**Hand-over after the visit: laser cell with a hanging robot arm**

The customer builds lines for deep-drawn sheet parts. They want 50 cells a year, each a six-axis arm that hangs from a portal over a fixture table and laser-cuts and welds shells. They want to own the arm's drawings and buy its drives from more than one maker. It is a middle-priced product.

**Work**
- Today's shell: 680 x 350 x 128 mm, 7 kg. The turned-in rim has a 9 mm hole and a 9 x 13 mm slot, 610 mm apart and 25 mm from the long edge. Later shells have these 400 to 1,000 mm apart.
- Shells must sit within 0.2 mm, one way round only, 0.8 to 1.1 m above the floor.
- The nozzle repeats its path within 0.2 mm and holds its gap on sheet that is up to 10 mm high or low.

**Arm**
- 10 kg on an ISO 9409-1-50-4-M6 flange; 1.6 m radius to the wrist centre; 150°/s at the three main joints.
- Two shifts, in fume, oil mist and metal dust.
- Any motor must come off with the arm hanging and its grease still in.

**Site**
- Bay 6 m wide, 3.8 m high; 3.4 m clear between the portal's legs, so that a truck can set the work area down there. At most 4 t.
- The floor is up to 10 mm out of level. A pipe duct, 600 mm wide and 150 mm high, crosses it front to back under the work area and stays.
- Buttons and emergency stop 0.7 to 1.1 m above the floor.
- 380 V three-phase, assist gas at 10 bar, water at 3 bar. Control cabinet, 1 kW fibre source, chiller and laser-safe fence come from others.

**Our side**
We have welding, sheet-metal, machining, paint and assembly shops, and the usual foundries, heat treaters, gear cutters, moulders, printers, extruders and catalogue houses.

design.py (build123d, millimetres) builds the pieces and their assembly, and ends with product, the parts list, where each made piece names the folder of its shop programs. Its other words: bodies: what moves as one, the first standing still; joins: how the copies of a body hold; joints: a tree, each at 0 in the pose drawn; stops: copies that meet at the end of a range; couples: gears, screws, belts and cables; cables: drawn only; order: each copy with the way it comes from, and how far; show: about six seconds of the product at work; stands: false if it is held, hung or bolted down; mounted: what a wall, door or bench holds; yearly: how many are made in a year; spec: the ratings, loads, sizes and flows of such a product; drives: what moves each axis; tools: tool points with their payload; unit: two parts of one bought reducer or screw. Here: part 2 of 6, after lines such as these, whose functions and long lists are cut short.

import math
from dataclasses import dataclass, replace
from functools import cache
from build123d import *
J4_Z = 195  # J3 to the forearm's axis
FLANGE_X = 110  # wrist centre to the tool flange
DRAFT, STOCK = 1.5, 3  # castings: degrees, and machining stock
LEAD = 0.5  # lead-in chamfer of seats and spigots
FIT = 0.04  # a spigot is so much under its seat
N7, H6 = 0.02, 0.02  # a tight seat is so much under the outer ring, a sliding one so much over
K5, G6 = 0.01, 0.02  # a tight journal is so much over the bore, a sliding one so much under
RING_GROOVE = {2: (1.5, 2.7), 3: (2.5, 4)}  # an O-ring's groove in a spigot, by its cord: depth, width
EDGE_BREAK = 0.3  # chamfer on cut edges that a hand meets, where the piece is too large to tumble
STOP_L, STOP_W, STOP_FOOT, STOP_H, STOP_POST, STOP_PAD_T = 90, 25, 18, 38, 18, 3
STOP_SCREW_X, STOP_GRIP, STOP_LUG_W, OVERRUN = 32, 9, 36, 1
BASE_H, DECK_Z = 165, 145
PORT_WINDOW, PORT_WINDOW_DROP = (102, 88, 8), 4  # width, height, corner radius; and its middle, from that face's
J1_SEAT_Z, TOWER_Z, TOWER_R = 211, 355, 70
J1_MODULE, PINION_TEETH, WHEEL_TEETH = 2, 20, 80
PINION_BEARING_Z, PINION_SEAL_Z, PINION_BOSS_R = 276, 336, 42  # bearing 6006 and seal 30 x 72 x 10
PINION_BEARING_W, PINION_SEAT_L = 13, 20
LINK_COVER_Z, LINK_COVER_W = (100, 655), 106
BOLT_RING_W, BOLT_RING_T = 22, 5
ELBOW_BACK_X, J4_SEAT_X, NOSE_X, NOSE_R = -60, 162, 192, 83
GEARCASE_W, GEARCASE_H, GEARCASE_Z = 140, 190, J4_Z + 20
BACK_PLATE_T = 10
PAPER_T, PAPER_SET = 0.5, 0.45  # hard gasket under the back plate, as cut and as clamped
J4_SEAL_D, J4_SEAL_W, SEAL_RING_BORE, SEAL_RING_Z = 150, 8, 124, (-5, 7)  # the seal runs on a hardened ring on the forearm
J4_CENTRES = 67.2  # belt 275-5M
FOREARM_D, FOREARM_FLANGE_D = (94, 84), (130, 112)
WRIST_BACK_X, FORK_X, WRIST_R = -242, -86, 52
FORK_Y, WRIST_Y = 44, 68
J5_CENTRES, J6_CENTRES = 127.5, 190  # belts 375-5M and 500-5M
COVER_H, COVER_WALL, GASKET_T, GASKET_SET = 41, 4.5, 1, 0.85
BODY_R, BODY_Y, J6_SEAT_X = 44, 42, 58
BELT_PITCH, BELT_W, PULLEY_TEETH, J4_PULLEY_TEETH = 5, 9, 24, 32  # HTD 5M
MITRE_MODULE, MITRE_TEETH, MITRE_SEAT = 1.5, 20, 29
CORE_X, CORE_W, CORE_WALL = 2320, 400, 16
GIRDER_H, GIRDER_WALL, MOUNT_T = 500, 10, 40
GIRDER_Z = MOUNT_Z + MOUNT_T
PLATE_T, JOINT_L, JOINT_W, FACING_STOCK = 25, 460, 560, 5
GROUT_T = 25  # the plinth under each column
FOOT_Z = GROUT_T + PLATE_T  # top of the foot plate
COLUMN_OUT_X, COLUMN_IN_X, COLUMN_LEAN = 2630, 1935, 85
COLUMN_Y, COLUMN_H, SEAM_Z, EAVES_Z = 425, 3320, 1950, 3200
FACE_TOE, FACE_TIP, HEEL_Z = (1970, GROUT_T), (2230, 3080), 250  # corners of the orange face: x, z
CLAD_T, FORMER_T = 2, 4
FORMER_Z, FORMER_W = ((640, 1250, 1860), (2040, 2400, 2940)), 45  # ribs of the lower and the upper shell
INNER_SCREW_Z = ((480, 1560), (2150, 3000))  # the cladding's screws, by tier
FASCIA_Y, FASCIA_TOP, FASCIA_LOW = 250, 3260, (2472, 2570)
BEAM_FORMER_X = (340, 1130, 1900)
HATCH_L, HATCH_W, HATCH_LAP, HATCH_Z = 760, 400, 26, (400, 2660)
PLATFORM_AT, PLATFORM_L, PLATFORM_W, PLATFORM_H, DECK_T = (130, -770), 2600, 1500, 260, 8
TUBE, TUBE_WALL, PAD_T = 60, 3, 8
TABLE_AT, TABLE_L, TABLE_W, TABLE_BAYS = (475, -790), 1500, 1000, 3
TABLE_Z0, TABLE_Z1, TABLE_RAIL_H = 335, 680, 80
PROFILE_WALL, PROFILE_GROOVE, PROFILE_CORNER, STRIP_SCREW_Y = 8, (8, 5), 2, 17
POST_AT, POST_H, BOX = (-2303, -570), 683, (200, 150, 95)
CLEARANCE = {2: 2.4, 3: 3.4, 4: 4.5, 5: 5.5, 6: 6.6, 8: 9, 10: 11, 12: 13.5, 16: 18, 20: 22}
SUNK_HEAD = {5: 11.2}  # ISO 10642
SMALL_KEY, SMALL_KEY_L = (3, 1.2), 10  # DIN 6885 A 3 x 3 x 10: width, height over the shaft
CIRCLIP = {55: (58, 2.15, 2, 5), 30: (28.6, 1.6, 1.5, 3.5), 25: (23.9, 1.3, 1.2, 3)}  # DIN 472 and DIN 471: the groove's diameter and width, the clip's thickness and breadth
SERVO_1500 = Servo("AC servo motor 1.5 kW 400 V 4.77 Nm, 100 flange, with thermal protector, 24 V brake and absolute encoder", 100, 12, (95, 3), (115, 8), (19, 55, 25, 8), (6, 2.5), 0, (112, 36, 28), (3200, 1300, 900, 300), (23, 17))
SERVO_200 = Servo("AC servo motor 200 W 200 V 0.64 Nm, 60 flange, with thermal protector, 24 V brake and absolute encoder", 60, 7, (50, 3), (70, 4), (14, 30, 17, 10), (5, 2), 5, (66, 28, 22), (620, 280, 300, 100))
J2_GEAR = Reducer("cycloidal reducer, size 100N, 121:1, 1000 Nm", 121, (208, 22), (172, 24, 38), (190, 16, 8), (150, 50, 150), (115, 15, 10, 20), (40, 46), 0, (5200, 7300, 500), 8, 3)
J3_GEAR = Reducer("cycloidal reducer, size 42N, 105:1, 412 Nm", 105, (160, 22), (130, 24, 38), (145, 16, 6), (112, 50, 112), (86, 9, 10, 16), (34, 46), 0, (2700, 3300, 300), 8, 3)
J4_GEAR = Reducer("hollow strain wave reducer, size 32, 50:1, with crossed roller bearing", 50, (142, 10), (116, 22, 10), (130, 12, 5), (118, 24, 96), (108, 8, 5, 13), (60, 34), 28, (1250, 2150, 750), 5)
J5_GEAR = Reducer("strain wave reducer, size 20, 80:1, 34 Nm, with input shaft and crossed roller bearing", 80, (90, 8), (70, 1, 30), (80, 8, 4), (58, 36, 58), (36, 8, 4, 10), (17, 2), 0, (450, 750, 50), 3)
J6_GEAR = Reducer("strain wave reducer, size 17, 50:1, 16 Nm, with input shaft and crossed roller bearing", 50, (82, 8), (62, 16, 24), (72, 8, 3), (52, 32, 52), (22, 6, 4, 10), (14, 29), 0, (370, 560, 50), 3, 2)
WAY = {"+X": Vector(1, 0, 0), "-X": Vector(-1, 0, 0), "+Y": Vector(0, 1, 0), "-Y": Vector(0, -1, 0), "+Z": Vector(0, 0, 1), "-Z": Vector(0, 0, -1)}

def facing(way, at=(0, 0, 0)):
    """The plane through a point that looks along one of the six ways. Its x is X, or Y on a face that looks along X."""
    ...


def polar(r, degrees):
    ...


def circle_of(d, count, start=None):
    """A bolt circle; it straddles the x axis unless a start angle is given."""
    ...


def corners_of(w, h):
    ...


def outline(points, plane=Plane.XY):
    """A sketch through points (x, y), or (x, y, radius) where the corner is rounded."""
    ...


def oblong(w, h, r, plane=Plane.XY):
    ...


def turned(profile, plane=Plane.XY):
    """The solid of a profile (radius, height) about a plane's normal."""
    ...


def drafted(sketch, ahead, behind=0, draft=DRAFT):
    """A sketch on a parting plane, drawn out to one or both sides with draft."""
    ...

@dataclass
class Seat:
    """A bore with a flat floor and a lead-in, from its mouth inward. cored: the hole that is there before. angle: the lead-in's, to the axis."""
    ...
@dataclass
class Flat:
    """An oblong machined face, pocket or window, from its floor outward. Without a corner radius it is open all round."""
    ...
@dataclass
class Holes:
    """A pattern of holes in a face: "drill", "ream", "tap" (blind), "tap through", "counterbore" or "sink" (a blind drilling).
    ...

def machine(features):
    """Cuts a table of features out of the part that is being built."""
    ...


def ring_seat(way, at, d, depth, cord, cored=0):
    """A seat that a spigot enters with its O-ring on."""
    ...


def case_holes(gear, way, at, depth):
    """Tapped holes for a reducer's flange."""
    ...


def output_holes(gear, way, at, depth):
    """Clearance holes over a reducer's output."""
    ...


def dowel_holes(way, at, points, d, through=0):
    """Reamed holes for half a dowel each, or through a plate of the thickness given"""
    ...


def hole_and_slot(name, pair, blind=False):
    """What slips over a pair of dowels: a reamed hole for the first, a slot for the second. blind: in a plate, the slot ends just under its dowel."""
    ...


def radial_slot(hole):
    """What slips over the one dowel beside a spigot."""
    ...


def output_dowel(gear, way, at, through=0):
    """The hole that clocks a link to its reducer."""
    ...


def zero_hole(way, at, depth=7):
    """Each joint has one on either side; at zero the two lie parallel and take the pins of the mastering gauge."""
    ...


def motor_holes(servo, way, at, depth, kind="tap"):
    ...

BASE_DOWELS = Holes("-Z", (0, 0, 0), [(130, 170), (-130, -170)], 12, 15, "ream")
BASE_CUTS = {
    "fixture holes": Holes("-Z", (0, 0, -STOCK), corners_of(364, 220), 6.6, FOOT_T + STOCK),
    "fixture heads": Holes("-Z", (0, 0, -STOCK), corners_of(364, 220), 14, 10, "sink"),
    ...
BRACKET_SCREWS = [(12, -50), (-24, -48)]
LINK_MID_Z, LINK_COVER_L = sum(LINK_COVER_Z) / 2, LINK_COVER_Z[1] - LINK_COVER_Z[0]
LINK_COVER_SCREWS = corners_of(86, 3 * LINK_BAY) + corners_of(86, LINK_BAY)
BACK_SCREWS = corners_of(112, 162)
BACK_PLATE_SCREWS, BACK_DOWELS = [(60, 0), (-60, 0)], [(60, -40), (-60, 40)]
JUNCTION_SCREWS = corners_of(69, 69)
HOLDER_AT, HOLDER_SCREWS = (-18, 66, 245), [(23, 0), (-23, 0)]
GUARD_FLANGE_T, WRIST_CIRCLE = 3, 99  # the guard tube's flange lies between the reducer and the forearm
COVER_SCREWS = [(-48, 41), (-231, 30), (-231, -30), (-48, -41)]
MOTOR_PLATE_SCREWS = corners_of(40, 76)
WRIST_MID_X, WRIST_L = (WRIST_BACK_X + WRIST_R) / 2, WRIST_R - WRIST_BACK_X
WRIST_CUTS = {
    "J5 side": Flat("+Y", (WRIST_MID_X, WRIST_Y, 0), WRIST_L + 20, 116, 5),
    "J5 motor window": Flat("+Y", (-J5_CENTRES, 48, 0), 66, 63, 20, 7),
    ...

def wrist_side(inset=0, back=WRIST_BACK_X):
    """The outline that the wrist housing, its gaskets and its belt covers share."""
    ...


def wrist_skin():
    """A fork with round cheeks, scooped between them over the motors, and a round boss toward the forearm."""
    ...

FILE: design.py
@cache
def wrist_cores():
    """The room for two motors, with prints through the back and both motor windows, and the bore of J5."""
    with BuildPart() as room:
        with Locations((-160, 0, 0)):
            Box(134, 102, 76)
        fillet(room.edges(), 5)
        add(turned([(0, -220), (33, -220), (33, -280), (0, -284)], facing("+X")))
        for x, way in ((-J5_CENTRES, "+Y"), (-J6_CENTRES, "-Y")):
            add(turned([(0, 40), (27, 40), (27, 100), (0, 103)], facing(way, (x, 0, 0))))
    return [room.part, turned([(0, -103), (31, -100), (31, 100), (0, 103)], facing("+Y"))]


def make_wrist_housing():
    with BuildPart() as wrist:
        add(wrist_skin())
        add(wrist_cores(), mode=Mode.SUBTRACT)
        machine(WRIST_CUTS)
    return wrist.part


TRUNNION_SCREWS = circle_of(55, 6)
GEAR_ROOM_D, TRUNNION_CORD = 46, 2
BODY_CUTS = {
    "J5 side": Flat("+Y", (8, BODY_Y, 0), 120, 96, 8),
    "J5 output seat": Seat("+Y", (0, BODY_Y, 0), J5_GEAR.output[0], 2),
    "trunnion side": Flat("-Y", (8, -BODY_Y, 0), 120, 96, 8),
    "gear room": ring_seat("-Y", (0, -BODY_Y, 0), GEAR_ROOM_D, 2 * BODY_Y - 10, TRUNNION_CORD),
    "J5 bolts": output_holes(J5_GEAR, "+Y", (0, BODY_Y - 2, 0), 8),
    "J5 dowel slot": radial_slot(output_dowel(J5_GEAR, "+Y", (0, BODY_Y - 2, 0))),
    "trunnion screws": Holes("-Y", (0, -BODY_Y, 0), TRUNNION_SCREWS, 4, 11, "tap"),
    "J6 face": Flat("+X", (J6_SEAT_X, 0, 0), 96, 96, 10),
    "J6 reducer seat": ring_seat("+X", (J6_SEAT_X, 0, 0), J6_GEAR.spigot[0], 18, J6_GEAR.cord),
    "gear way": Seat("+X", (J6_SEAT_X - 18, 0, 0), 38, 30, lead=0),
    "J6 reducer bolts": case_holes(J6_GEAR, "+X", (J6_SEAT_X, 0, 0), 10),
    "grease port": Holes("+Z", (0, 0, BODY_R), [(0, 0)], 6, 22, "tap through"),
    "grease outlet": Holes("-Z", (0, 0, -BODY_R), [(0, 0)], 6, 22, "tap through"),  # open while filling and for the first run
    "J5 zero": zero_hole("+Z", (0, BODY_Y - 8, BODY_R)),
    "J6 zero": zero_hole("+Z", (36, 0, 41), 5),
}


@cache
def wrist_body_skin():
    """A barrel on J5, crossed by one on J6."""
    with BuildPart() as body:
        add(turned([(0, -BODY_Y - 6), (BODY_R, -BODY_Y - 2, 4), (BODY_R, BODY_Y + 2, 4), (0, BODY_Y + 6)], facing("+Y")))
        add(turned([(0, 0), (41, 0), (41, J6_SEAT_X + 2), (0, J6_SEAT_X + 6)], facing("+X")))
    return body.part


@cache
def wrist_body_cores():
    with BuildPart() as room:
        add(turned([(0, -78), (19, -76), (19, 27, 4), (0, 29)], facing("+Y")))
        add(turned([(0, 0), (15, 0), (15, 43), (27, 45), (27, 92), (0, 95)], facing("+X")))
    return [room.part]


def make_wrist_body():
    with BuildPart() as body:
        add(wrist_body_skin())
        add(wrist_body_cores(), mode=Mode.SUBTRACT)
        machine(BODY_CUTS)
    return body.part


# ---------------------------------------------------------------- Cast covers; z = 0 is the rim
def cover_cuts(middle, w, h, screws, thread, seat_z, height):
    return {
        "rim": Flat("-Z", (middle, 0, 0), w + 10, h + 10, STOCK),
        "screws": Holes("+Z", (0, 0, height), screws, CLEARANCE[thread], height),
        "screw heads": Holes("+Z", (0, 0, height), screws, 2 * thread, height - seat_z, "counterbore"),
    }


COVER_PARTING = Plane.XY.offset(-2)


def cover_skin(rim, height):
    """A drafted tray with a rounded crown."""
    with BuildPart() as cover:
        add(drafted(outline(rim, COVER_PARTING), height + 2, draft=2))
        fillet(cover.edges().group_by(Axis.Z)[-1], 9)
    return cover.part


def cover_core(inside, height, screws, toward, boss_d):
    """The tray's room, with its print. Each screw's boss runs into the wall at the angle given."""
    with BuildPart() as room:
        add(drafted(outline(inside, COVER_PARTING), height + 2 - COVER_WALL, 20, draft=2))
        fillet(room.edges().group_by(Axis.Z)[-1], 4.5)
        for (x, y), angle in zip(screws, toward):
            boss = oblong(boss_d + 24, boss_d, boss_d / 2 - 0.5, Plane(Location((x, y, height), (0, 0, angle)) * Pos(12, 0)))
            add(drafted(-boss.face(), height + 25), mode=Mode.SUBTRACT)
    return room.part


def box_rim(w, h, r, inset=0):
    return [(x, y, r - inset) for x, y in corners_of(w - 2 * inset, h - 2 * inset)]


ELBOW_COVER_H, JUNCTION_W, JUNCTION_H = 58, 88, 28
COVER_SEAT, ELBOW_COVER_SEAT, JUNCTION_SEAT = 31, 39, 19  # the screws' heads, over the rim
BELT_COVER_CUTS = cover_cuts(WRIST_MID_X, WRIST_L, 2 * WRIST_R, COVER_SCREWS, 4, COVER_SEAT, COVER_H)
ELBOW_COVER_CUTS = cover_cuts(0, GEARCASE_W, GEARCASE_H, BACK_SCREWS, 5, ELBOW_COVER_SEAT, ELBOW_COVER_H)
JUNCTION_CUTS = {**cover_cuts(0, JUNCTION_W, JUNCTION_W, JUNCTION_SCREWS, 5, JUNCTION_SEAT, JUNCTION_H), "conduit hole": Seat("+Z", (0, -10, JUNCTION_H), 32.4, 6)}
ELBOW_RIM, JUNCTION_RIM = (GEARCASE_W, GEARCASE_H, 28), (JUNCTION_W, JUNCTION_W, 14)
DIAGONALS = (45, 135, 225, 315)


def belt_cover_mould():
    return cover_skin(wrist_side(), COVER_H), cover_core(wrist_side(COVER_WALL), COVER_H, COVER_SCREWS, (90, 160, 200, 270), 17)


def elbow_cover_mould():
    return cover_skin(box_rim(*ELBOW_RIM), ELBOW_COVER_H), cover_core(box_rim(*ELBOW_RIM, COVER_WALL), ELBOW_COVER_H, BACK_SCREWS, DIAGONALS, 18)


def junction_box_mould():
    return cover_skin(box_rim(*JUNCTION_RIM), JUNCTION_H), cover_core(box_rim(*JUNCTION_RIM, COVER_WALL), JUNCTION_H, JUNCTION_SCREWS, DIAGONALS, 19)


def make_cover(skin, core, cuts):
    with BuildPart() as cover:
        add(skin)
        add(core, mode=Mode.SUBTRACT)
        machine(cuts)
    return cover.part


def make_belt_cover():
    return make_cover(*belt_cover_mould(), BELT_COVER_CUTS)


def make_elbow_cover():
    return make_cover(*elbow_cover_mould(), ELBOW_COVER_CUTS)


def make_junction_box():
    return make_cover(*junction_box_mould(), JUNCTION_CUTS)


# ---------------------------------------------------------------- Turned pieces; profiles are (radius, z)
def chamfered(r, z0, z1, c=LEAD):
    """A cylinder's side from z0 up to z1, with both edges broken; c < 0 for a bore."""
    return [(r - c, z0), (r, z0 + abs(c)), (r, z1 - abs(c)), (r - c, z1)]


PULLEY_FLANGE_Z, PULLEY_TEETH_Z, PULLEY_L, PULLEY_FLANGE_D, PULLEY_FLANGE_T = 8, 9.5, 20.5, 42, 1.5
GROOVE_R, GROOVE_DEPTH, GROOVE_FLARE, GROOVE_TIP_R = 1.6, 2.2, 7, 0.5  # HTD 5M groove
PINION_L, PINION_FACE, WHEEL_FACE, BACKLASH = 98, 20, 18, 0.1
J4_TUBE_L = J4_SEAT_X - J4_GEAR.drive[1] - ELBOW_BACK_X + BACK_PLATE_T  # to the back plate's outer face
J4_PULLEY_L = SERVO_200.shaft[3] + PULLEY_L
J1_TUBE_L = TOWER_Z + 4 - (BASE_H - 17)
TOOL_FLANGE_T = FLANGE_X - J6_SEAT_X - J6_GEAR.output[1]
SEAT_R = (28 - N7) / 2  # bearing 6902
GUARD_D, GUARD_L, GUARD_HUB_L, GUARD_SEAT_R = 26, 307, 16, (37 - N7) / 2  # bearing 6805
GUARD_JOURNAL_Z, GUARD_FLOAT = 293, 1  # the bearing's inner ring has so much room to its circlip
GUARD_CLIP_Z = GUARD_HUB_L + J4_GEAR.output[1] + J4_GEAR.drive[1] + J4_TUBE_L + J4_PULLEY_L + GUARD_FLOAT
MITRE_BORE, J4_PULLEY_BORE = 10, 34
PINION_Z = TOWER_Z - SERVO_1500.shaft[3] - 0.3  # with end play to the motor's shoulder
PINION_SHOULDER = PINION_Z - PINION_BEARING_Z
PINION_CLIP_Z = PINION_SHOULDER - PINION_BEARING_W
TRUNNION_L, CROSS_END = WRIST_Y - BODY_Y, WRIST_Y + SERVO_200.shaft[1]
TRUNNION_SPIGOT, TRUNNION_RING_Z, TRUNNION_RING_D = 11, -6.5, GEAR_ROOM_D - 2 * RING_GROOVE[TRUNNION_CORD][0]
CROSS_SEAL, CROSS_SEAL_Z = (20, 26, 4), -3  # shaft, outside, width; it lies between the two bearings, with its lip toward the gears
SLEEVE_Z, SLEEVE_L = 7 - TRUNNION_SPIGOT, 23


def pulley_r(teeth):
    """HTD 5M: the tips lie 0.57 under the pitch line."""
    return round(teeth * BELT_PITCH / 2 / math.pi - 0.57, 2)


def journal(d, z0, z1, over=K5):
    """A shaft's side under a bearing."""
    return [((d + over) / 2, z0), ((d + over) / 2, z1)]


def tip_r(teeth):
    return J1_MODULE * (teeth + 2) / 2


@dataclass
class Round:
    """A turned piece: its outside and its bore, each with z rising. grooves, in the outside: (root's diameter, z of the middle, width)."""

    outside: list
    bore: list = None
    grooves: list = ()

    def solid(self):
        inside = self.bore or [(0, self.outside[0][1]), (0, self.outside[-1][1])]
        with BuildPart() as piece:
            add(turned(self.outside + inside[::-1]))
            for d, z, width in self.grooves:
                add(turned(rect(4, width, 0, d / 2 + 2, z)), mode=Mode.SUBTRACT)
        return piece.solid()


J1_TUBE = Round([(23.5, 0), (23.98, LEAD), (23.98, J1_TUBE_L - 2), (23.2, J1_TUBE_L)], chamfered(21, 0, J1_TUBE_L, -1))
PINION_LANDS = [(14.97, 2), (14.97, PINION_CLIP_Z - 1), *journal(30, PINION_CLIP_Z, PINION_SHOULDER)]  # ground, for the seal and the bearing
PINION = Round([(14.2, 0), *PINION_LANDS, (17.4, PINION_SHOULDER), (17.4, PINION_L - PINION_FACE), *chamfered(tip_r(PINION_TEETH), PINION_L - PINION_FACE, PINION_L)], [(10, 0), (9.5, LEAD), (9.5, 48), (12.5, 48), (12.5, PINION_L)], [(CIRCLIP[30][0], PINION_CLIP_Z - CIRCLIP[30][1] / 2, CIRCLIP[30][1])])
WHEEL = Round(chamfered(tip_r(WHEEL_TEETH), -3, WHEEL_FACE - 3), [(38.5, -3), (38, -2.5), (38, 0), (26, 0), (26, 8), (66, 8), (68, WHEEL_FACE - 3)])
J4_TUBE = Round([(18.5, -2), (18.98, -1.5), (18.98, 0), *chamfered(30, 0, 5), (19, 5), (19, J4_TUBE_L - 7), *journal(35, J4_TUBE_L - 7, J4_TUBE_L - 0.5), (16.99, J4_TUBE_L), (16.99, J4_TUBE_L + 22), (16.5, J4_TUBE_L + 22.5)], [(14, -2), (14, J4_TUBE_L + 22.5)])
SEAL_RING_R, SEAL_RING_L = FOREARM_FLANGE_D[0] / 2, SEAL_RING_Z[1] - SEAL_RING_Z[0]
SEAL_RING = Round([(SEAL_RING_R - 0.8, 0), (SEAL_RING_R, 2), (SEAL_RING_R, SEAL_RING_L - LEAD), (SEAL_RING_R - LEAD, SEAL_RING_L)], chamfered((SEAL_RING_BORE + FIT) / 2, 0, SEAL_RING_L, -LEAD))
GUARD_TUBE = Round([*chamfered(GUARD_D / 2, 0, GUARD_JOURNAL_Z)[:3], *journal(25, GUARD_JOURNAL_Z, GUARD_L - 1, -G6), (12.2, GUARD_L)], chamfered(11, 0, GUARD_L, -LEAD), [(CIRCLIP[25][0], GUARD_CLIP_Z + CIRCLIP[25][1] / 2, CIRCLIP[25][1])])
GUARD_FLANGE = Round([*chamfered((J4_GEAR.output[0] - FIT) / 2, 0, GUARD_FLANGE_T), *chamfered(18, GUARD_FLANGE_T - LEAD, GUARD_HUB_L)[1:]], chamfered(GUARD_D / 2 + 0.05, 0, GUARD_HUB_L, -LEAD))
PULLEY = Round([(11.5, 0), (12, LEAD), (12, PULLEY_FLANGE_Z), (PULLEY_FLANGE_D / 2, PULLEY_FLANGE_Z), (PULLEY_FLANGE_D / 2, PULLEY_TEETH_Z), (pulley_r(PULLEY_TEETH), PULLEY_TEETH_Z), (pulley_r(PULLEY_TEETH), PULLEY_L)], chamfered(7, 0, PULLEY_L, -0.3))
J4_PULLEY = Round([(19.5, 0), (19.5, 1), (27, 1), (27.5, 1.5), (27.5, J4_PULLEY_L - 11), (pulley_r(J4_PULLEY_TEETH), J4_PULLEY_L - 11), (pulley_r(J4_PULLEY_TEETH), J4_PULLEY_L)], [(17.5, 0), (J4_PULLEY_BORE / 2, LEAD), (J4_PULLEY_BORE / 2, J4_PULLEY_L - 7), (GUARD_SEAT_R, J4_PULLEY_L - 7), (GUARD_SEAT_R, J4_PULLEY_L - LEAD), (19, J4_PULLEY_L)])
TRUNNION = Round(
    [(22.3, -TRUNNION_SPIGOT), (22.98, 1.5 - TRUNNION_SPIGOT), (22.98, 0), (32, 0), *journal(65, LEAD, 18), (35, 18), (35, TRUNNION_L - LEAD), (34.5, TRUNNION_L)],
    [
        (14.5, -TRUNNION_SPIGOT), (SEAT_R, LEAD - TRUNNION_SPIGOT), (SEAT_R, SLEEVE_Z),
        (CROSS_SEAL[1] / 2 + 0.3, SLEEVE_Z), (CROSS_SEAL[1] / 2, CROSS_SEAL_Z), (CROSS_SEAL[1] / 2, CROSS_SEAL_Z + CROSS_SEAL[2]), (11, CROSS_SEAL_Z + CROSS_SEAL[2]),
        (11, TRUNNION_L - 8), (12.5, TRUNNION_L - 8), (12.5, TRUNNION_L - 7.1), (SEAT_R, TRUNNION_L - 7.1), (SEAT_R, TRUNNION_L - LEAD), (14.5, TRUNNION_L),
    ],
    [(TRUNNION_RING_D, TRUNNION_RING_Z, RING_GROOVE[TRUNNION_CORD][1])],
)
CROSS_SHAFT = Round([(4.5, 13), (4.99, 13.5), (4.99, MITRE_SEAT), (9, MITRE_SEAT), (9, BODY_Y - TRUNNION_SPIGOT), *journal(15, BODY_Y - TRUNNION_SPIGOT, WRIST_Y - 1, -G6 / 2), (6.99, WRIST_Y - 0.3), (6.99, CROSS_END - LEAD), (6.5, CROSS_END)])
SPACER = Round(chamfered(9.5, 0, SERVO_200.shaft[3], 0.3), [(7.1, 0), (7.1, SERVO_200.shaft[3])])
SLEEVE = Round(chamfered(CROSS_SEAL[0] / 2, 0, SLEEVE_L), [(7.5, 0), (7.5, SLEEVE_L)])  # the seal's land; the end screw clamps both inner rings over it
# ISO 9409-1-50-4-M6
TOOL_FLANGE = Round(chamfered(31.5, -2, TOOL_FLANGE_T), [(26.5, -2), (26, -1.5), (26, 0), (6, 0), (6, 9), (15.75, 9), (15.75, TOOL_FLANGE_T - LEAD), (16.25, TOOL_FLANGE_T)])


def small_keyseat(d, z):
    width, proud = SMALL_KEY
    return Flat("+X", (d / 2 + proud - width, 0, z), width, SMALL_KEY_L, width - proud, width / 2 - 0.01)


KEY_L, MITRE_KEY_Z, MITRE_SCREW_Z, J4_KEY_Z = 14, 22, 23.5, 10
GUARD_FLANGE_CUTS = {"screws": output_holes(J4_GEAR, "-Z", (0, 0, 0), GUARD_FLANGE_T), "dowel slot": radial_slot(output_dowel(J4_GEAR, "-Z", (0, 0, 0), GUARD_FLANGE_T))}
WHEEL_CUTS = {"screws": Holes("+Z", (0, 0, 8), circle_of(64, 6), CLEARANCE[5], 8)}
J4_TUBE_CUTS = {"screws": Holes("-Z", (0, 0, 0), circle_of(50, 6), CLEARANCE[4], 5), "keyseat": small_keyseat(J4_PULLEY_BORE, J4_TUBE_L + J4_KEY_Z)}
J4_PULLEY_CUTS = {"set screw": Holes("+X", (27.5, 0, J4_KEY_Z), [(0, 0)], 6, 11.5, "tap through")}
TRUNNION_CUTS = {"screws": Holes("+Z", (0, 0, TRUNNION_L), TRUNNION_SCREWS, CLEARANCE[4], TRUNNION_L)}
CROSS_SHAFT_CUTS = {
    "keyseat": Flat("+X", (4, 0, CROSS_END - 11), 5, KEY_L, 3, 2.49),
    "gear keyseat": small_keyseat(MITRE_BORE, MITRE_KEY_Z),
    "end thread": Holes("+Z", (0, 0, CROSS_END), [(0, 0)], 5, 10, "tap"),
}
TOOL_FLANGE_CUTS = {
    "screws": output_holes(J6_GEAR, "+Z", (0, 0, 9), 9),
    "tool screws": Holes("+Z", (0, 0, TOOL_FLANGE_T), circle_of(50, 4), 6, 12, "tap"),
    "dowel": Holes("+Z", (0, 0, TOOL_FLANGE_T), [(25, 0)], 6, 7, "ream"),
    "J6 dowel slot": radial_slot(output_dowel(J6_GEAR, "-Z", (0, 0, 0))),
    "J6 zero": zero_hole("+Y", (0, 31.5, TOOL_FLANGE_T / 2)),
}


def keyway(d, key, z0, z1):
    """DIN 6885 keyway in a bore, on the +x side."""
    width, proud = key
    return Solid.make_box(d / 2 + proud + 0.2, width, z1 - z0, Plane((0, -width / 2, z0)))


def half_tooth(r, module, teeth, backlash):
    """Half the angle, in degrees, that a 20 degree involute tooth takes up at a radius."""
    pitch_r, pressure = module * teeth / 2, math.radians(20)
    roll = math.acos(min(1, pitch_r * math.cos(pressure) / r))
    return math.degrees((math.pi * module / 2 - backlash) / (2 * pitch_r) + math.tan(pressure) - pressure - math.tan(roll) + roll)


def tooth_gaps(teeth, z):
    """The gaps of a J1 gear that has a tooth on +x."""
    tip, root = tip_r(teeth) + 0.1, tip_r(teeth) - 2.25 * J1_MODULE
    start = max(root, J1_MODULE * teeth / 2 * math.cos(math.radians(20)))
    flank = [polar(r, 180 / teeth - half_tooth(r, J1_MODULE, teeth, BACKLASH)) for r in (start + (tip - start) * k / 5 for k in range(6))]
    foot = polar(root, 180 / teeth - half_tooth(root, J1_MODULE, teeth, BACKLASH))
    with BuildSketch() as gap:
        with BuildLine():
            Spline(*flank)
            Line(flank[-1], (tip + 1, 0))
            Polyline((root, 0), foot, *flank[: start > root])
            mirror(about=Plane.XZ)
        make_face()
    return Sketch([gap.face().moved(Location((0, 0, z), (0, 0, (k + 0.5) * 360 / teeth))) for k in range(teeth)])


def groove_flank(teeth, inset=0):
    """The +y side of a belt groove on +x: the middle of its round bottom, both ends of the flared flank, and the end of the tip's radius.
    inset: a cutter's radius, for the path of its centre."""
    r, along, out = pulley_r(teeth), Vector(polar(1, GROOVE_FLARE)), Vector(polar(1, GROOVE_FLARE + 90))
    centre = Vector(r - GROOVE_DEPTH + GROOVE_R, 0)
    across = centre.dot(out) + GROOVE_R + GROOVE_TIP_R
    tip = out * across + along * math.sqrt((r - GROOVE_TIP_R) ** 2 - across**2)
    return [centre - (GROOVE_R - inset, 0), centre + out * (GROOVE_R - inset), tip - out * (GROOVE_TIP_R + inset), tip.normalized() * (r + inset)]


def pulley_section(teeth, z):
    """The outline of an HTD 5M pulley."""
    bottom, *upper = groove_flank(teeth)
    lower = [Vector(p.X, -p.Y) for p in upper]
    with BuildLine() as pitch:
        RadiusArc(lower[2], lower[1], -GROOVE_TIP_R)
        Line(lower[1], lower[0])
        ThreePointArc(lower[0], bottom, upper[0])
        Line(upper[0], upper[1])
        RadiusArc(upper[1], upper[2], -GROOVE_TIP_R)
        RadiusArc(upper[2], lower[2].rotate(Axis.Z, 360 / teeth), -pulley_r(teeth))
    with BuildSketch(Plane.XY.offset(z)) as section:
        make_face([edge.rotate(Axis.Z, 360 * k / teeth) for k in range(teeth) for edge in pitch.edges()])
    return section.sketch


def toothed(blank, teeth, z0, z1):
    """A turned blank with belt grooves from z0 to its top."""
    with BuildPart() as pulley:
        add(blank.solid())
        split(bisect_by=Plane.XY.offset(z0), keep=Keep.BOTTOM)
        extrude(pulley_section(teeth, z0), z1 - z0, dir=(0, 0, 1))
        add(Round(blank.bore).solid(), mode=Mode.SUBTRACT)
    return pulley.part


def make_round(shape, cuts=None):
    with BuildPart() as piece:
        add(shape.solid())
        machine(cuts or {})
    return piece.part


def make_j1_cable_tube():
    return make_round(J1_TUBE)


def make_j1_pinion():
    with BuildPart() as pinion:
        add(PINION.solid())
        extrude(tooth_gaps(PINION_TEETH, PINION_L - PINION_FACE), PINION_FACE, dir=(0, 0, 1), mode=Mode.SUBTRACT)
        add(keyway(SERVO_1500.shaft[0], SERVO_1500.key, 0, 48), mode=Mode.SUBTRACT)
    return pinion.part


def make_j1_wheel():
    with BuildPart() as wheel:
        add(WHEEL.solid())
        machine(WHEEL_CUTS)
        extrude(tooth_gaps(WHEEL_TEETH, -3), WHEEL_FACE, dir=(0, 0, 1), mode=Mode.SUBTRACT)
    return wheel.part


def make_j4_drive_tube():
    return make_round(J4_TUBE, J4_TUBE_CUTS)


def make_j4_seal_ring():
    return make_round(SEAL_RING)


def make_guard_tube():
    return make_round(GUARD_TUBE)


def make_guard_flange():
    return make_round(GUARD_FLANGE, GUARD_FLANGE_CUTS)


def make_pulley():
    with BuildPart() as pulley:
        add(toothed(PULLEY, PULLEY_TEETH, PULLEY_TEETH_Z, PULLEY_L))
        add(keyway(SERVO_200.shaft[0], SERVO_200.key, 0, PULLEY_L), mode=Mode.SUBTRACT)
    return pulley.part


def make_j4_pulley():
    with BuildPart() as pulley:
        add(toothed(J4_PULLEY, J4_PULLEY_TEETH, J4_PULLEY_L - 11, J4_PULLEY_L))
        add(keyway(J4_PULLEY_BORE, SMALL_KEY, 0, J4_PULLEY_L), mode=Mode.SUBTRACT)
        machine(J4_PULLEY_CUTS)
    return pulley.part


def make_trunnion():
    return make_round(TRUNNION, TRUNNION_CUTS)


def make_cross_shaft():
    return make_round(CROSS_SHAFT, CROSS_SHAFT_CUTS)


def make_pulley_spacer():
    return make_round(SPACER)


def make_bearing_sleeve():
    return make_round(SLEEVE)


def make_tool_flange():
    return make_round(TOOL_FLANGE, TOOL_FLANGE_CUTS)


# ---------------------------------------------------------------- Shroud over the J4 drive tube; z from the back plate
SHROUD_R, SHROUD_BELL_R, SHROUD_WALL, SHROUD_FOOT_T = 21.5, 32.5, 2, 4  # inside, 2.5 clear of the tube and of its flange
SHROUD_L, SHROUD_BELL_L, SHROUD_SCREWS = J4_SEAT_X - J4_GEAR.spigot[1] - ELBOW_BACK_X - 2, 22, [(40, 0), (-40, 0)]


def make_j4_shroud():
    """Stands still round the whole drive tube and its flange, so that the elbow's leads can lie on it."""
    bell = SHROUD_L - SHROUD_BELL_L
    inside = [(SHROUD_R, 0), (SHROUD_R, bell - 20), (SHROUD_BELL_R, bell), (SHROUD_BELL_R, SHROUD_L)]
    with BuildPart() as shroud:
        with BuildSketch():
            Circle(SHROUD_R + 7)
            SlotCenterToCenter(2 * SHROUD_SCREWS[0][0], 14)
        extrude(amount=SHROUD_FOOT_T)
        add(Round([(r + SHROUD_WALL, z) for r, z in inside]).solid())
        add(Round(inside).solid(), mode=Mode.SUBTRACT)
        machine({"screws": Holes("+Z", (0, 0, SHROUD_FOOT_T), SHROUD_SCREWS, CLEARANCE[4], SHROUD_FOOT_T)})
    return shroud.part


# ---------------------------------------------------------------- Sheet and plate
BEND_K = 0.38


@dataclass
class Sheet:
    """A blank with its underside on z = 0. holes: (x, y, d); windows: outlines.
    bends: (from, to, degrees), with the flange to the right of the line and an inside radius of one thickness.
    broken: the chamfer along the outline and the windows, on both faces."""

    t: float
    edge: list
    holes: list = ()
    windows: list = ()
    bends: list = ()
    broken: float = 0

    def blank(self):
        with BuildSketch() as flat:
            add(outline(self.edge))
            for x, y, d in self.holes:
                with Locations((x, y)):
                    Circle(d / 2, mode=Mode.SUBTRACT)
            for window in self.windows:
                add(outline(window), mode=Mode.SUBTRACT)
        return flat.sketch

    def plate(self):
        with BuildPart() as flat:
            extrude(self.blank(), self.t, dir=(0, 0, 1))
            if self.broken:
                rims = [edge for face in flat.faces().filter_by(Plane.XY) for edge in face.edges() if not edge.is_closed]
                chamfer(rims, self.broken)
        return flat.part.solid()


def allowance(t, degrees):
    return math.radians(abs(degrees)) * t * (1 + BEND_K)


def make_sheet(sheet, cuts=None):
    """Cuts the blank, breaks its edges, folds each flange about its bend, and machines what the table lists."""
    t = sheet.t
    with BuildPart() as piece:
        rest = sheet.plate()
        for start, end, degrees in sheet.bends:
            along = (Vector(end) - Vector(start)).normalized()
            out, width = along.cross(WAY["+Z"]), allowance(t, degrees)
            near, middle, far = (Plane(Vector(start) + out * width * k, z_dir=out) for k in (-0.5, 0, 0.5))
            hinge = Axis(near.origin + (0, 0, 2 * t if degrees > 0 else -t), -along if degrees > 0 else along)
            across = rest.split(middle, Keep.TOP).faces().sort_by(Axis(middle.origin, out))[0]
            add(Solid.revolve(across.translate(out * -width / 2), abs(degrees), hinge))
            add(rest.split(far, Keep.TOP).translate(out * -width).rotate(hinge, abs(degrees)))
            rest = rest.split(near, Keep.BOTTOM)
        add(rest)
        machine(cuts or {})
    return piece.part


def rect(w, h, r=0, x=0, y=0):
    return [(x + u, y + v, r) if r else (x + u, y + v) for u, v in corners_of(w, h)]


def holes_at(points, d):
    return [(x, y, d) for x, y in points]


def socket_holes(points, shells):
    return [(x, y, d + 0.4) for (x, y), d in zip(points, shells)]


def gusset(w, h, t, toe):
    return Sheet(t, [(0, 0), (w, 0), (w, toe), (toe, h), (0, h)])

def angle_strip(t, width, leg, flange, degrees):
    """A strip along x with one bend upward; leg and flange count from the outside corner, which is the origin."""
    setback, bend = 2 * t * math.tan(math.radians(degrees / 2)), allowance(t, degrees)
    line, end = bend / 2 - setback, bend + flange - 2 * setback
    return Sheet(t, rect(leg + end, width, 3, (end - leg) / 2), bends=[((line, -width / 2), (line, width / 2), degrees)])


# Plates of the arm
MOTOR_PLATE = Sheet(5, rect(59, 88, 4), [(0, 0, 46)])
MOTOR_PLATE_CUTS = {
    "motor pilot": Seat("+Z", (0, 0, 5), SERVO_200.pilot[0], 5.5, 46),
    "motor screws": motor_holes(SERVO_200, "+Z", (0, 0, 5), 5, "tap through"),
    **{f"tension slot {k}": Flat("+Z", (x, y, -0.5), 8.5, 4.5, 5.5, 2.2) for k, (x, y) in enumerate(MOTOR_PLATE_SCREWS, 1)},
}
# The back plate's y runs from the gear case's middle toward J3.
J4_TUBE_Y, J4_MOTOR_Y = GEARCASE_Z - J4_Z, GEARCASE_Z - J4_Z - J4_CENTRES
WRIST_SOCKETS, WRIST_SOCKET_D = [(-32, 52), (0, 65)], (20, 16)  # power, signal
BACK_PLATE = Sheet(BACK_PLATE_T, rect(*ELBOW_RIM), [(0, J4_TUBE_Y, 42), *socket_holes(WRIST_SOCKETS, WRIST_SOCKET_D)], [rect(63, 66, 6, 0, J4_MOTOR_Y)])
BACK_PLATE_CUTS = {
    "bearing seat": Seat("+Z", (0, J4_TUBE_Y, BACK_PLATE_T), 47 + H6, 7.5, 42),
    **hole_and_slot("housing", dowel_holes("+Z", (0, 0, BACK_PLATE_T), BACK_DOWELS, 5, BACK_PLATE_T)),
    "screws": Holes("+Z", (0, 0, BACK_PLATE_T), BACK_SCREWS + BACK_PLATE_SCREWS, CLEARANCE[5], BACK_PLATE_T),
    "plate screws": Holes("+Z", (0, J4_MOTOR_Y, BACK_PLATE_T), [(y, x) for x, y in MOTOR_PLATE_SCREWS], 4, BACK_PLATE_T, "tap through"),
    "shroud screws": Holes("+Z", (0, J4_TUBE_Y, BACK_PLATE_T), SHROUD_SCREWS, 4, BACK_PLATE_T, "tap through"),
}
LINK_COVER = Sheet(3, rect(LINK_COVER_W, LINK_COVER_L, 10), holes_at(LINK_COVER_SCREWS, CLEARANCE[5]), broken=EDGE_BREAK)
BOARD_L, BOARD_W, BOARD_T, BOARD_Y, STANDOFF_L = 90, 40, 1.6, -17, 10
BOARD_SCREWS, BOARD_PLUGS = corners_of(BOARD_L - 9, BOARD_W - 9), [(14, 12), (26, 12)]
CELL_Y = -9
CELL_PEGS = [(-23.25, CELL_Y + 6), (23.25, CELL_Y - 6)]  # AA holder, Keystone 2460
SOCKETS, SOCKET_D = [(22, 24), (-28, 24)], (40, 30)  # power, signal
CONNECTOR_PLATE = Sheet(3, rect(132, 106, 8), holes_at(BASE_CUTS["plate screws"].points, CLEARANCE[5]) + socket_holes(SOCKETS, SOCKET_D))
CONNECTOR_PLATE_CUTS = {"standoffs": Holes("+Z", (0, BOARD_Y, 3), BOARD_SCREWS, 4.2, 3)}
CONNECTOR_GASKET = Sheet(GASKET_T, CONNECTOR_PLATE.edge, holes_at(BASE_CUTS["plate screws"].points, CLEARANCE[5]), [rect(*PORT_WINDOW, 0, PORT_WINDOW_DROP)])
BACK_PLATE_GASKET = Sheet(PAPER_T, BACK_PLATE.edge, holes_at(BACK_SCREWS + BACK_PLATE_SCREWS + BACK_DOWELS, CLEARANCE[5]), [rect(104, 166, 26)])
BRACKET_HOLDER = (-8, -122)
HARNESS_BRACKET = Sheet(5, [(26, -38, 6), (-135, -38, 6), (-135, -150, 6), (26, -150, 6)], holes_at(BRACKET_SCREWS, CLEARANCE[6]), bends=[((-75, -38), (-75, -150), -90)])
HARNESS_BRACKET_CUTS = {"holder screws": Holes("+Z", (*BRACKET_HOLDER, HARNESS_BRACKET.t), HOLDER_SCREWS, 5, HARNESS_BRACKET.t, "tap through")}
# The stop block's x runs along its path, and y = 0 is its sole. Its post bears the drive's peak torque at 150 MPa, and is the part that bends in a crash.
STOP_SIDE = [(STOP_L / 2, -1), (STOP_L / 2, STOP_FOOT, 2), (STOP_POST / 2, STOP_FOOT, 2), (STOP_POST / 2, STOP_H)]
STOP_BLOCK = Sheet(STOP_W, STOP_SIDE + [(-x, *rest) for x, *rest in STOP_SIDE[::-1]])
STOP_SCREWS = [(STOP_SCREW_X, 0), (-STOP_SCREW_X, 0)]
STOP_BLOCK_CUTS = {
    "sole": Flat("-Y", (0, 0, STOP_W / 2), STOP_L + 4, STOP_W + 4, 1),
    "screws": Holes("+Y", (0, STOP_FOOT, STOP_W / 2), STOP_SCREWS, CLEARANCE[8], STOP_FOOT),
    "screw heads": Holes("+Y", (0, STOP_FOOT, STOP_W / 2), STOP_SCREWS, 15, STOP_FOOT - STOP_GRIP, "counterbore"),
}
BUFFER_H = STOP_H - STOP_FOOT - 2
BUFFER = Sheet(STOP_PAD_T, rect(BUFFER_H, STOP_W, 1))
# Follower: x runs along the laser beam
MOUNT_H, MOUNT_SCREWS = 22, corners_of(18, 62)
SLIDE_SCREWS, SLIDE_H, CARRIAGE_X, CARRIAGE_L, SLIDE_MOTOR_X, SLIDE_AXIS_Z = corners_of(106, 28), 24, 15, 40, -80, 12
CARRIAGE_SCREWS, HEAD_SCREWS, HEAD_Y, HEAD_W, NOZZLE_L = corners_of(24, 28), corners_of(42, 40), -20, 52, 150
MOUNT_DOWELS, SLIDE_DOWELS, CARRIAGE_DOWELS, HEAD_DOWELS = [(0, 31), (0, -31)], [(53, 0), (-44, 0)], [(0, 15), (0, -15)], [(12, 20), (-12, -20)]
FOLLOWER_BRACKET = Sheet(8, [(62, 22, 4), (20, 39, 12), (-20, 39, 12), (-62, 22, 4), (-62, -22, 4), (-20, -39, 12), (20, -39, 12), (62, -22, 4)])
FOLLOWER_BRACKET_CUTS = {
    "mount screws": Holes("+Z", (0, 0, 8), MOUNT_SCREWS, CLEARANCE[5], 8),
    "slide screws": Holes("+Z", (0, 0, 8), SLIDE_SCREWS, CLEARANCE[4], 8),
    **hole_and_slot("mount", dowel_holes("+Z", (0, 0, 8), MOUNT_DOWELS, 4, 8)),
    **hole_and_slot("slide", dowel_holes("+Z", (0, 0, 8), SLIDE_DOWELS, 3, 8), blind=True),
}
HEAD_PLATE = Sheet(10, rect(56, 68, 3, 0, -13))
HEAD_PLATE_CUTS = {
    "carriage screws": Holes("+Z", (0, 0, 10), CARRIAGE_SCREWS, CLEARANCE[3], 10),
    "screw heads": Holes("+Z", (0, 0, 10), CARRIAGE_SCREWS, 6.5, 4, "counterbore"),
    "head screws": Holes("+Z", (0, HEAD_Y, 10), HEAD_SCREWS, 4, 10, "tap through"),
    **hole_and_slot("carriage", dowel_holes("+Z", (0, 0, 10), CARRIAGE_DOWELS, 3, 10)),
    **hole_and_slot("head", dowel_holes("+Z", (0, HEAD_Y, 10), HEAD_DOWELS, 3, 10), blind=True),
}


def make_motor_plate():
    return make_sheet(MOTOR_PLATE, MOTOR_PLATE_CUTS)


def make_back_plate():
    return make_sheet(BACK_PLATE, BACK_PLATE_CUTS)


def make_pulley_flange():
    return make_ring(5.3, PULLEY_FLANGE_D, PULLEY_FLANGE_T)


def bolt_ring(gear):
    """A steel ring that spreads the preload of a reducer's bolts over the link's aluminium."""
    circle, count, thread, _ = gear.output_bolts
    with BuildSketch() as ring:
        Circle((circle + BOLT_RING_W) / 2)
        Circle((circle - BOLT_RING_W) / 2, mode=Mode.SUBTRACT)
        with Locations(circle_of(circle, count)):
            Circle(CLEARANCE[thread] / 2, mode=Mode.SUBTRACT)
    return ring.sketch


def make_bolt_ring(gear):
    with BuildPart() as ring:
        extrude(bolt_ring(gear), BOLT_RING_T)
    return ring.part


def make_j2_bolt_ring():
    return make_bolt_ring(J2_GEAR)


def make_j3_bolt_ring():
    return make_bolt_ring(J3_GEAR)


def make_stop_block():
    return make_sheet(STOP_BLOCK, STOP_BLOCK_CUTS)


def make_buffer():
    return make_sheet(BUFFER)


def make_link_cover():
    return make_sheet(LINK_COVER)


def make_connector_plate():
    return make_sheet(CONNECTOR_PLATE, CONNECTOR_PLATE_CUTS)


def make_harness_bracket():
    return make_sheet(HARNESS_BRACKET, HARNESS_BRACKET_CUTS)


def make_follower_bracket():
    return make_sheet(FOLLOWER_BRACKET, FOLLOWER_BRACKET_CUTS)


def make_head_plate():
    return make_sheet(HEAD_PLATE, HEAD_PLATE_CUTS)


def make_rim_gasket(rim, inside, screws, thread, boss_d):
    """Follows a cast cover's rim and its screws' bosses"""
    with BuildPart() as gasket:
        with BuildSketch():
            add(outline(rim))
            add(outline(inside), mode=Mode.SUBTRACT)
            with Locations(screws):
                Circle(boss_d / 2)
                Circle(CLEARANCE[thread] / 2, mode=Mode.SUBTRACT)
        extrude(amount=GASKET_T)
    return gasket.part


def make_cover_gasket():
    return make_rim_gasket(wrist_side(), wrist_side(COVER_WALL), COVER_SCREWS, 4, 17)


def make_elbow_cover_gasket():
    return make_rim_gasket(box_rim(*ELBOW_RIM), box_rim(*ELBOW_RIM, COVER_WALL), BACK_SCREWS, 5, 16)


def make_junction_gasket():
    return make_rim_gasket(box_rim(*JUNCTION_RIM), box_rim(*JUNCTION_RIM, COVER_WALL), JUNCTION_SCREWS, 5, 14)


def make_back_plate_gasket():
    return make_sheet(BACK_PLATE_GASKET)


def make_connector_gasket():
    return make_sheet(CONNECTOR_GASKET)


def make_battery_board():
    return make_sheet(Sheet(BOARD_T, rect(BOARD_L, BOARD_W), holes_at(BOARD_SCREWS, 3.2) + holes_at(CELL_PEGS, 2.6)))


# ---------------------------------------------------------------- Sawn sections
@dataclass
class Bar:
    """A length of stock section, along z from 0: "box", "profile", "rect", "tube" or "round"."""

    kind: str
    length: float
    w: float
    h: float = 0
    wall: float = 0

    def grooved(self):
        """The outline and the hollow of an extruded profile with a groove along the middle of each face; the grooves have no undercut"""
        (half, depth), edge = (PROFILE_GROOVE[0] / 2, PROFILE_GROOVE[1]), []
        for k, (u, v) in enumerate(((1, 0), (0, 1), (-1, 0), (0, -1))):
            out, side = (self.h / 2, self.w / 2) if k % 2 else (self.w / 2, self.h / 2)
            face = [(out, PROFILE_CORNER - side), (out, -half), (out - depth, -half), (out - depth, half), (out, half), (out, side - PROFILE_CORNER)]
            edge += [(u * x - v * y, v * x + u * y) for x, y in face]
        return edge, corners_of(self.w - 2 * self.wall, self.h - 2 * self.wall)


def make_bar(bar, cuts=None):
    with BuildPart() as piece:
        with BuildSketch():
            if bar.kind == "box":
                RectangleRounded(bar.w, bar.h, 2 * bar.wall)
                RectangleRounded(bar.w - 2 * bar.wall, bar.h - 2 * bar.wall, bar.wall, mode=Mode.SUBTRACT)
            elif bar.kind == "profile":
                edge, hollow = bar.grooved()
                Polygon(*edge, align=None)
                Polygon(*hollow, align=None, mode=Mode.SUBTRACT)
            elif bar.kind == "rect":
                Rectangle(bar.w, bar.h)
            else:
                Circle(bar.w / 2)
                if bar.wall:
                    Circle(bar.w / 2 - bar.wall, mode=Mode.SUBTRACT)
        extrude(amount=bar.length)
        machine(cuts or {})
    return piece.part


BAY = (TABLE_L - TUBE) / TABLE_BAYS
RAIL_Z = PLATFORM_H - DECK_T - TUBE  # underside of the platform's frame
COLUMN_CORE = Bar("box", GIRDER_Z - 2 * PLATE_T - FOOT_Z, CORE_W, CORE_W, CORE_WALL)
GIRDER = Bar("box", 2 * CORE_X + CORE_W, CORE_W, GIRDER_H, GIRDER_WALL)
PLATFORM_RAIL = Bar("box", PLATFORM_L, TUBE, TUBE, TUBE_WALL)
PLATFORM_JOIST = Bar("box", PLATFORM_W - 2 * TUBE, TUBE, TUBE, TUBE_WALL)
PLATFORM_LEG = Bar("box", RAIL_Z - PAD_T, TUBE, TUBE, TUBE_WALL)
TABLE_POST = Bar("profile", TABLE_Z1 - TABLE_Z0, TUBE, TUBE, PROFILE_WALL)
TABLE_STRUT = Bar("profile", TABLE_POST.length - TABLE_RAIL_H - TUBE, TUBE, TUBE, PROFILE_WALL)
TABLE_TOP_RAIL = Bar("profile", TABLE_L - 2 * TUBE, TUBE, TABLE_RAIL_H, PROFILE_WALL)
TABLE_LOW_RAIL = Bar("profile", TABLE_L - 2 * TUBE, TUBE, TUBE, PROFILE_WALL)
TABLE_CROSS_RAIL = Bar("profile", TABLE_W - 2 * TUBE, TUBE, TUBE, PROFILE_WALL)
TABLE_STRIP = Bar("rect", TABLE_L, TUBE, 6)
STRIP_SCREWS = [(way * STRIP_SCREW_Y, (k - (3 * TABLE_BAYS - 1) / 2) * BAY / 3) for k in range(3 * TABLE_BAYS) for way in (1, -1)]  # one jig drills strip and rail, both after welding
TOP_RAIL_CUTS = {"strip screws": Holes("+Y", (0, TABLE_RAIL_H / 2, TABLE_TOP_RAIL.length / 2), STRIP_SCREWS, 5, PROFILE_WALL, "tap through")}
STRIP_CUTS = {"screws": Holes("+Y", (0, TABLE_STRIP.h / 2, TABLE_L / 2), STRIP_SCREWS, CLEARANCE[5], TABLE_STRIP.h, countersink=SUNK_HEAD[5])}
GUIDE_BAR = Bar("rect", TABLE_L, 20, 15)
BUTTON_POST = Bar("box", POST_H - 2 * PAD_T, TUBE, TUBE, TUBE_WALL)

# ---------------------------------------------------------------- Portal: plates
ANCHORS = corners_of(480, 680) + corners_of(520, 240)
JOINT_BOLTS, JOINT_FIXTURE = corners_of(390, 490) + corners_of(130, 490), corners_of(260, 490)
JACKS = [(260, 0), (0, 340), (-260, 0), (0, -340)]
PLINTH_X, PLINTH = (COLUMN_OUT_X + COLUMN_IN_X) / 2 - CORE_X, (COLUMN_OUT_X - COLUMN_IN_X + 14, 2 * COLUMN_Y + 14)
FOOT_PLATE = Sheet(PLATE_T, rect(670, 780, 15, PLINTH_X), holes_at(ANCHORS, 26) + [(0, 0, 120)])
FOOT_PLATE_CUTS = {
    "earth screw": Holes("+Z", (0, 0, PLATE_T), [(230, -180)], 6, 12, "tap"),
    "jack screws": Holes("+Z", (0, 0, PLATE_T), JACKS, 20, PLATE_T, "tap through"),
}
PLATE_WASHER = Sheet(5, rect(40, 40, 3), [(0, 0, CLEARANCE[8])])  # under the jack screws' tips, and under the platform's nuts
# The joint plates and the mounting plate are welded on with stock; they are faced and drilled on the stress-relieved weldments.
JOINT_PLATE = Sheet(PLATE_T + FACING_STOCK, rect(JOINT_L, JOINT_W, 15), [(0, 0, 120)])
JOINT_PLATE_CUTS = {
    "fixture holes": Holes("+Z", (0, 0, JOINT_PLATE.t), JOINT_FIXTURE, 6.6, JOINT_PLATE.t),
    "fixture heads": Holes("+Z", (0, 0, JOINT_PLATE.t), JOINT_FIXTURE, 14, 14, "sink"),
    "face": Flat("+Z", (0, 0, PLATE_T), JOINT_L + 10, JOINT_W + 10, FACING_STOCK),
    "bolts": Holes("+Z", (0, 0, PLATE_T), JOINT_BOLTS, CLEARANCE[20], PLATE_T),
}
FOOT_GUSSET = gusset(170, 260, 12, 20)
MOUNT_BLANK = Sheet(MOUNT_T + FACING_STOCK, rect(560, CORE_W + 10, 12))
DROP_X, DROP_FACE_Y = (131, 200), CORE_W / 2 + 5  # where the dress pack and the supply cables come down behind the girder
MOUNT_CUTS = {
    "fixture holes": Holes("+Z", (0, 0, MOUNT_T + FACING_STOCK), corners_of(500, 340), 6.6, MOUNT_T + FACING_STOCK),
    "fixture heads": Holes("+Z", (0, 0, MOUNT_T + FACING_STOCK), corners_of(500, 340), 14, 14, "sink"),
    "face": Flat("+Z", (0, 0, MOUNT_T), 570, CORE_W + 20, FACING_STOCK),
    "bolts": Holes("+Z", (0, 0, MOUNT_T), BASE_CUTS["foot bolts"].points, 16, 30, "tap"),
    "dowels": Holes("+Z", (0, 0, MOUNT_T), [(p.X, p.Y) for p in BASE_DOWELS.mouths()], 12, 17, "ream"),
    "holder screws": Holes("+Y", (0, DROP_FACE_Y, MOUNT_T / 2), [(u - x, v) for x in DROP_X for u, v in HOLDER_SCREWS], 5, 10, "tap"),
}
RISER_AT, RISER_Z = (255, 320), (330, 1100)  # where the cables climb inside the column
# The formers are the ribs of the cladding's shells and hoods. They are open, and so come away from the steelwork and the cables.
FORMER_X, FORMER_GAP = (-60, COLUMN_OUT_X - CORE_X), 3
COLUMN_FORMER_HALF = [(FORMER_X[1], COLUMN_Y, 10), (FORMER_X[0], COLUMN_Y), (FORMER_X[0], COLUMN_Y - FORMER_W, 10), (FORMER_X[1] - FORMER_W, COLUMN_Y - FORMER_W, 20)]
COLUMN_FORMER = Sheet(FORMER_T, COLUMN_FORMER_HALF + [(x, -y, *r) for x, y, *r in COLUMN_FORMER_HALF[::-1]])
BEAM_FORMER_HALF = [(132, GIRDER_H + 150, 20), (132, GIRDER_H + FORMER_GAP), (CORE_W / 2 + FORMER_GAP, GIRDER_H + FORMER_GAP, 15), (CORE_W / 2 + FORMER_GAP, 40, 15), (FASCIA_Y, 40), (FASCIA_Y, FASCIA_TOP - GIRDER_Z, 10)]
BEAM_FORMER = Sheet(FORMER_T, BEAM_FORMER_HALF + [(-x, *rest) for x, *rest in BEAM_FORMER_HALF[::-1]])
# A cladding bracket is lapped onto the side of a core or of the girder, in a jig that sets its flange, x = 0, to the panel.
CLAD_BRACKET_L, CLAD_BRACKET_W, CLAD_BRACKET_H, CLAD_BRACKET_T = 300, 40, 45, 6
CLAD_SCREW_Y, CLAD_HOLE = 28, 11  # from the core's side; the panel's hole leaves 2.5 all round
CLAD_BRACKET = angle_strip(CLAD_BRACKET_T, CLAD_BRACKET_W, CLAD_BRACKET_L, CLAD_BRACKET_H, 90)
CLAD_BRACKET_CUTS = {"panel screw": Holes("+X", (0, 0, CLAD_SCREW_Y), [(0, 0)], 6, CLAD_BRACKET_T, "tap through")}
GIRDER_CUTS = {"hanger studs": Holes("-Y", (165, -GIRDER_H / 2, GIRDER.length / 2), [(0, x) for x in (-1190, -490, 490, 1190)], 12, GIRDER_WALL, "tap through")}
# A vented plate, welded all round onto each end, keeps the girder's section square under the arm's moment
GIRDER_END_PLATE = Sheet(GIRDER_WALL, rect(CORE_W - GIRDER_WALL, GIRDER_H - GIRDER_WALL, 15), [(0, 0, 120)])
TETHER_EYE = Sheet(12, [(-52, 0), (52, 0), (40, 42, 10), (-40, 42, 10)], [(0, 22, 16)])


def make_girder():
    with BuildPart() as girder:
        add(make_bar(GIRDER))
        machine(GIRDER_CUTS)
    return girder.part


def make_girder_end_plate():
    return make_sheet(GIRDER_END_PLATE)


def make_foot_plate():
    return make_sheet(FOOT_PLATE, FOOT_PLATE_CUTS)


def make_grout_bed():
    """Poured round the anchors and the jack screws once the portal is level."""
    with BuildPart() as bed:
        extrude(outline(rect(*PLINTH, 5, PLINTH_X)), GROUT_T)
        with Locations(ANCHORS + JACKS):
            Hole(10)
        for x, y in JACKS:
            extrude(outline(PLATE_WASHER.edge, Plane((x, y, 0))), PLATE_WASHER.t, mode=Mode.SUBTRACT)
    return bed.part


def make_plate_washer():
    return make_sheet(PLATE_WASHER)


def make_cladding_bracket():
    return make_sheet(CLAD_BRACKET, CLAD_BRACKET_CUTS)


def make_mounting_plate():
    return make_sheet(MOUNT_BLANK, MOUNT_CUTS)


def make_joint_plate():
    return make_sheet(JOINT_PLATE, JOINT_PLATE_CUTS)


# ---------------------------------------------------------------- Portal: cladding
# Corners of the right column's front half, on the inside of the sheet. The back repeats the front
CLAD_Z0, TIER_GAP, SEAM_GAP, FACET_SLOPE = GROUT_T + 3, 6, 2, 0.76
ALONG_FACET = Vector(-1, FACET_SLOPE, 0)
TIERS = (CLAD_Z0, SEAM_Z - TIER_GAP / 2), (SEAM_Z + TIER_GAP / 2, COLUMN_H)
# Hatches over the anchors, the joint bolts and the cable run
HATCH_SCREWS = [(k * (HATCH_L - HATCH_LAP) / 2, side * (HATCH_W - HATCH_LAP) / 2) for k in (-1, 0, 1) for side in (-1, 1)]
# A hatch hangs by keyholes on the two screws at its upper corners, which are only slackened.
KEYHOLE = [(-3, 3, 2.9), (-3, -6), (-6, -6, 2), (-6, -18, 5), (6, -18, 5), (6, -6, 2), (3, -6), (3, 3, 2.9)]
HATCH_HANGERS = [(x, y) for x, y in HATCH_SCREWS if x and y > 0]
HATCH = Sheet(CLAD_T, rect(HATCH_L, HATCH_W, 12), holes_at([p for p in HATCH_SCREWS if p not in HATCH_HANGERS], 6), [[(x + u, y + v, *r) for u, v, *r in KEYHOLE] for x, y in HATCH_HANGERS], broken=EDGE_BREAK)
HATCHES = [facing("+X", (COLUMN_OUT_X, 0, z)) for z in HATCH_Z] + [facing("+Z", (sum(BEAM_FORMER_X[:2]) / 2, 0, FASCIA_TOP))]
CLINCH_HOLE, INLET_AT, INLET_D = 6.4, (COLUMN_OUT_X, 20 - RISER_AT[1], 110), 130


def ridge(z):
    """On the crease between the orange face and the facet."""
    return Vector(FACE_TOE[0] + (FACE_TIP[0] - FACE_TOE[0]) * (z - FACE_TOE[1]) / (FACE_TIP[1] - FACE_TOE[1]), -COLUMN_Y, z)


def jamb(z):
    """On the bend between the facet and the leaning inner side."""
    x = COLUMN_IN_X + COLUMN_LEAN * z / COLUMN_H
    return Vector(x, FACET_SLOPE * (ridge(z).X - x) - COLUMN_Y, z)


def arris(z, back=0):
    """On the column's outer corner."""
    return Vector(COLUMN_OUT_X, back - COLUMN_Y, z)


def behind(p):
    return Vector(p.X, -p.Y, p.Z)


def panel(corners, flanges=(), holes=(), windows=(), t=CLAD_T, hatch=None):
    """A panel through corners that run anticlockwise as seen from outside: its sheet and its plane.
    flanges: (k, points) hangs a further facet on the edge from corner k to the next, and unfolds it."""
    corners = [Vector(p) for p in corners]
    normal = sum((a.cross(b) for a, b in zip(corners, corners[1:] + corners[:1])), Vector())
    plane = Plane(corners[0], x_dir=corners[1] - corners[0], z_dir=normal)
    flat = [plane.to_local_coords(p) for p in corners]
    edge, bends = [], []
    for k, (a, b) in enumerate(zip(flat, flat[1:] + flat[:1])):
        edge.append(a)
        for points in ([plane.to_local_coords(p) - a for p in points] for i, points in flanges if i == k):
            along = (b - a).normalized()
            out = along.cross(WAY["+Z"])
            degrees = round(math.degrees(math.atan2(points[0].Z, points[0].dot(out))), 2)
            shift = allowance(t, degrees) / 2 - t * math.tan(math.radians(abs(degrees) / 2))
            edge += [a + along * p.dot(along) + out * (p.cross(along).length + 2 * shift) for p in points]
            bends.append((*(tuple(p + out * shift)[:2] for p in (a, b)), degrees))
    if hatch:
        holes = [*holes, *((hatch.from_local_coords(p), CLINCH_HOLE) for p in HATCH_SCREWS)]
        opening = [plane.to_local_coords(hatch.from_local_coords(p)) for p in corners_of(HATCH_L - 2 * HATCH_LAP, HATCH_W - 2 * HATCH_LAP)]
        windows = [*windows, [(p.X, p.Y, 20) for p in opening]]
    holes = [(*tuple(plane.to_local_coords(Vector(p)))[:2], d) for p, d in holes]
    return Sheet(t, [(p.X, p.Y) for p in edge], holes, windows, bends, EDGE_BREAK), plane


def fixings(*spots):
    """The holes for a panel's screws, two at each spot (x, z)."""
    return [((x, side * (CORE_W / 2 + CLAD_SCREW_Y), z), CLAD_HOLE) for x, z in spots for side in (-1, 1)]


INNER_SPOTS = [[(jamb(z).X, z) for z in tier] for tier in INNER_SCREW_Z]
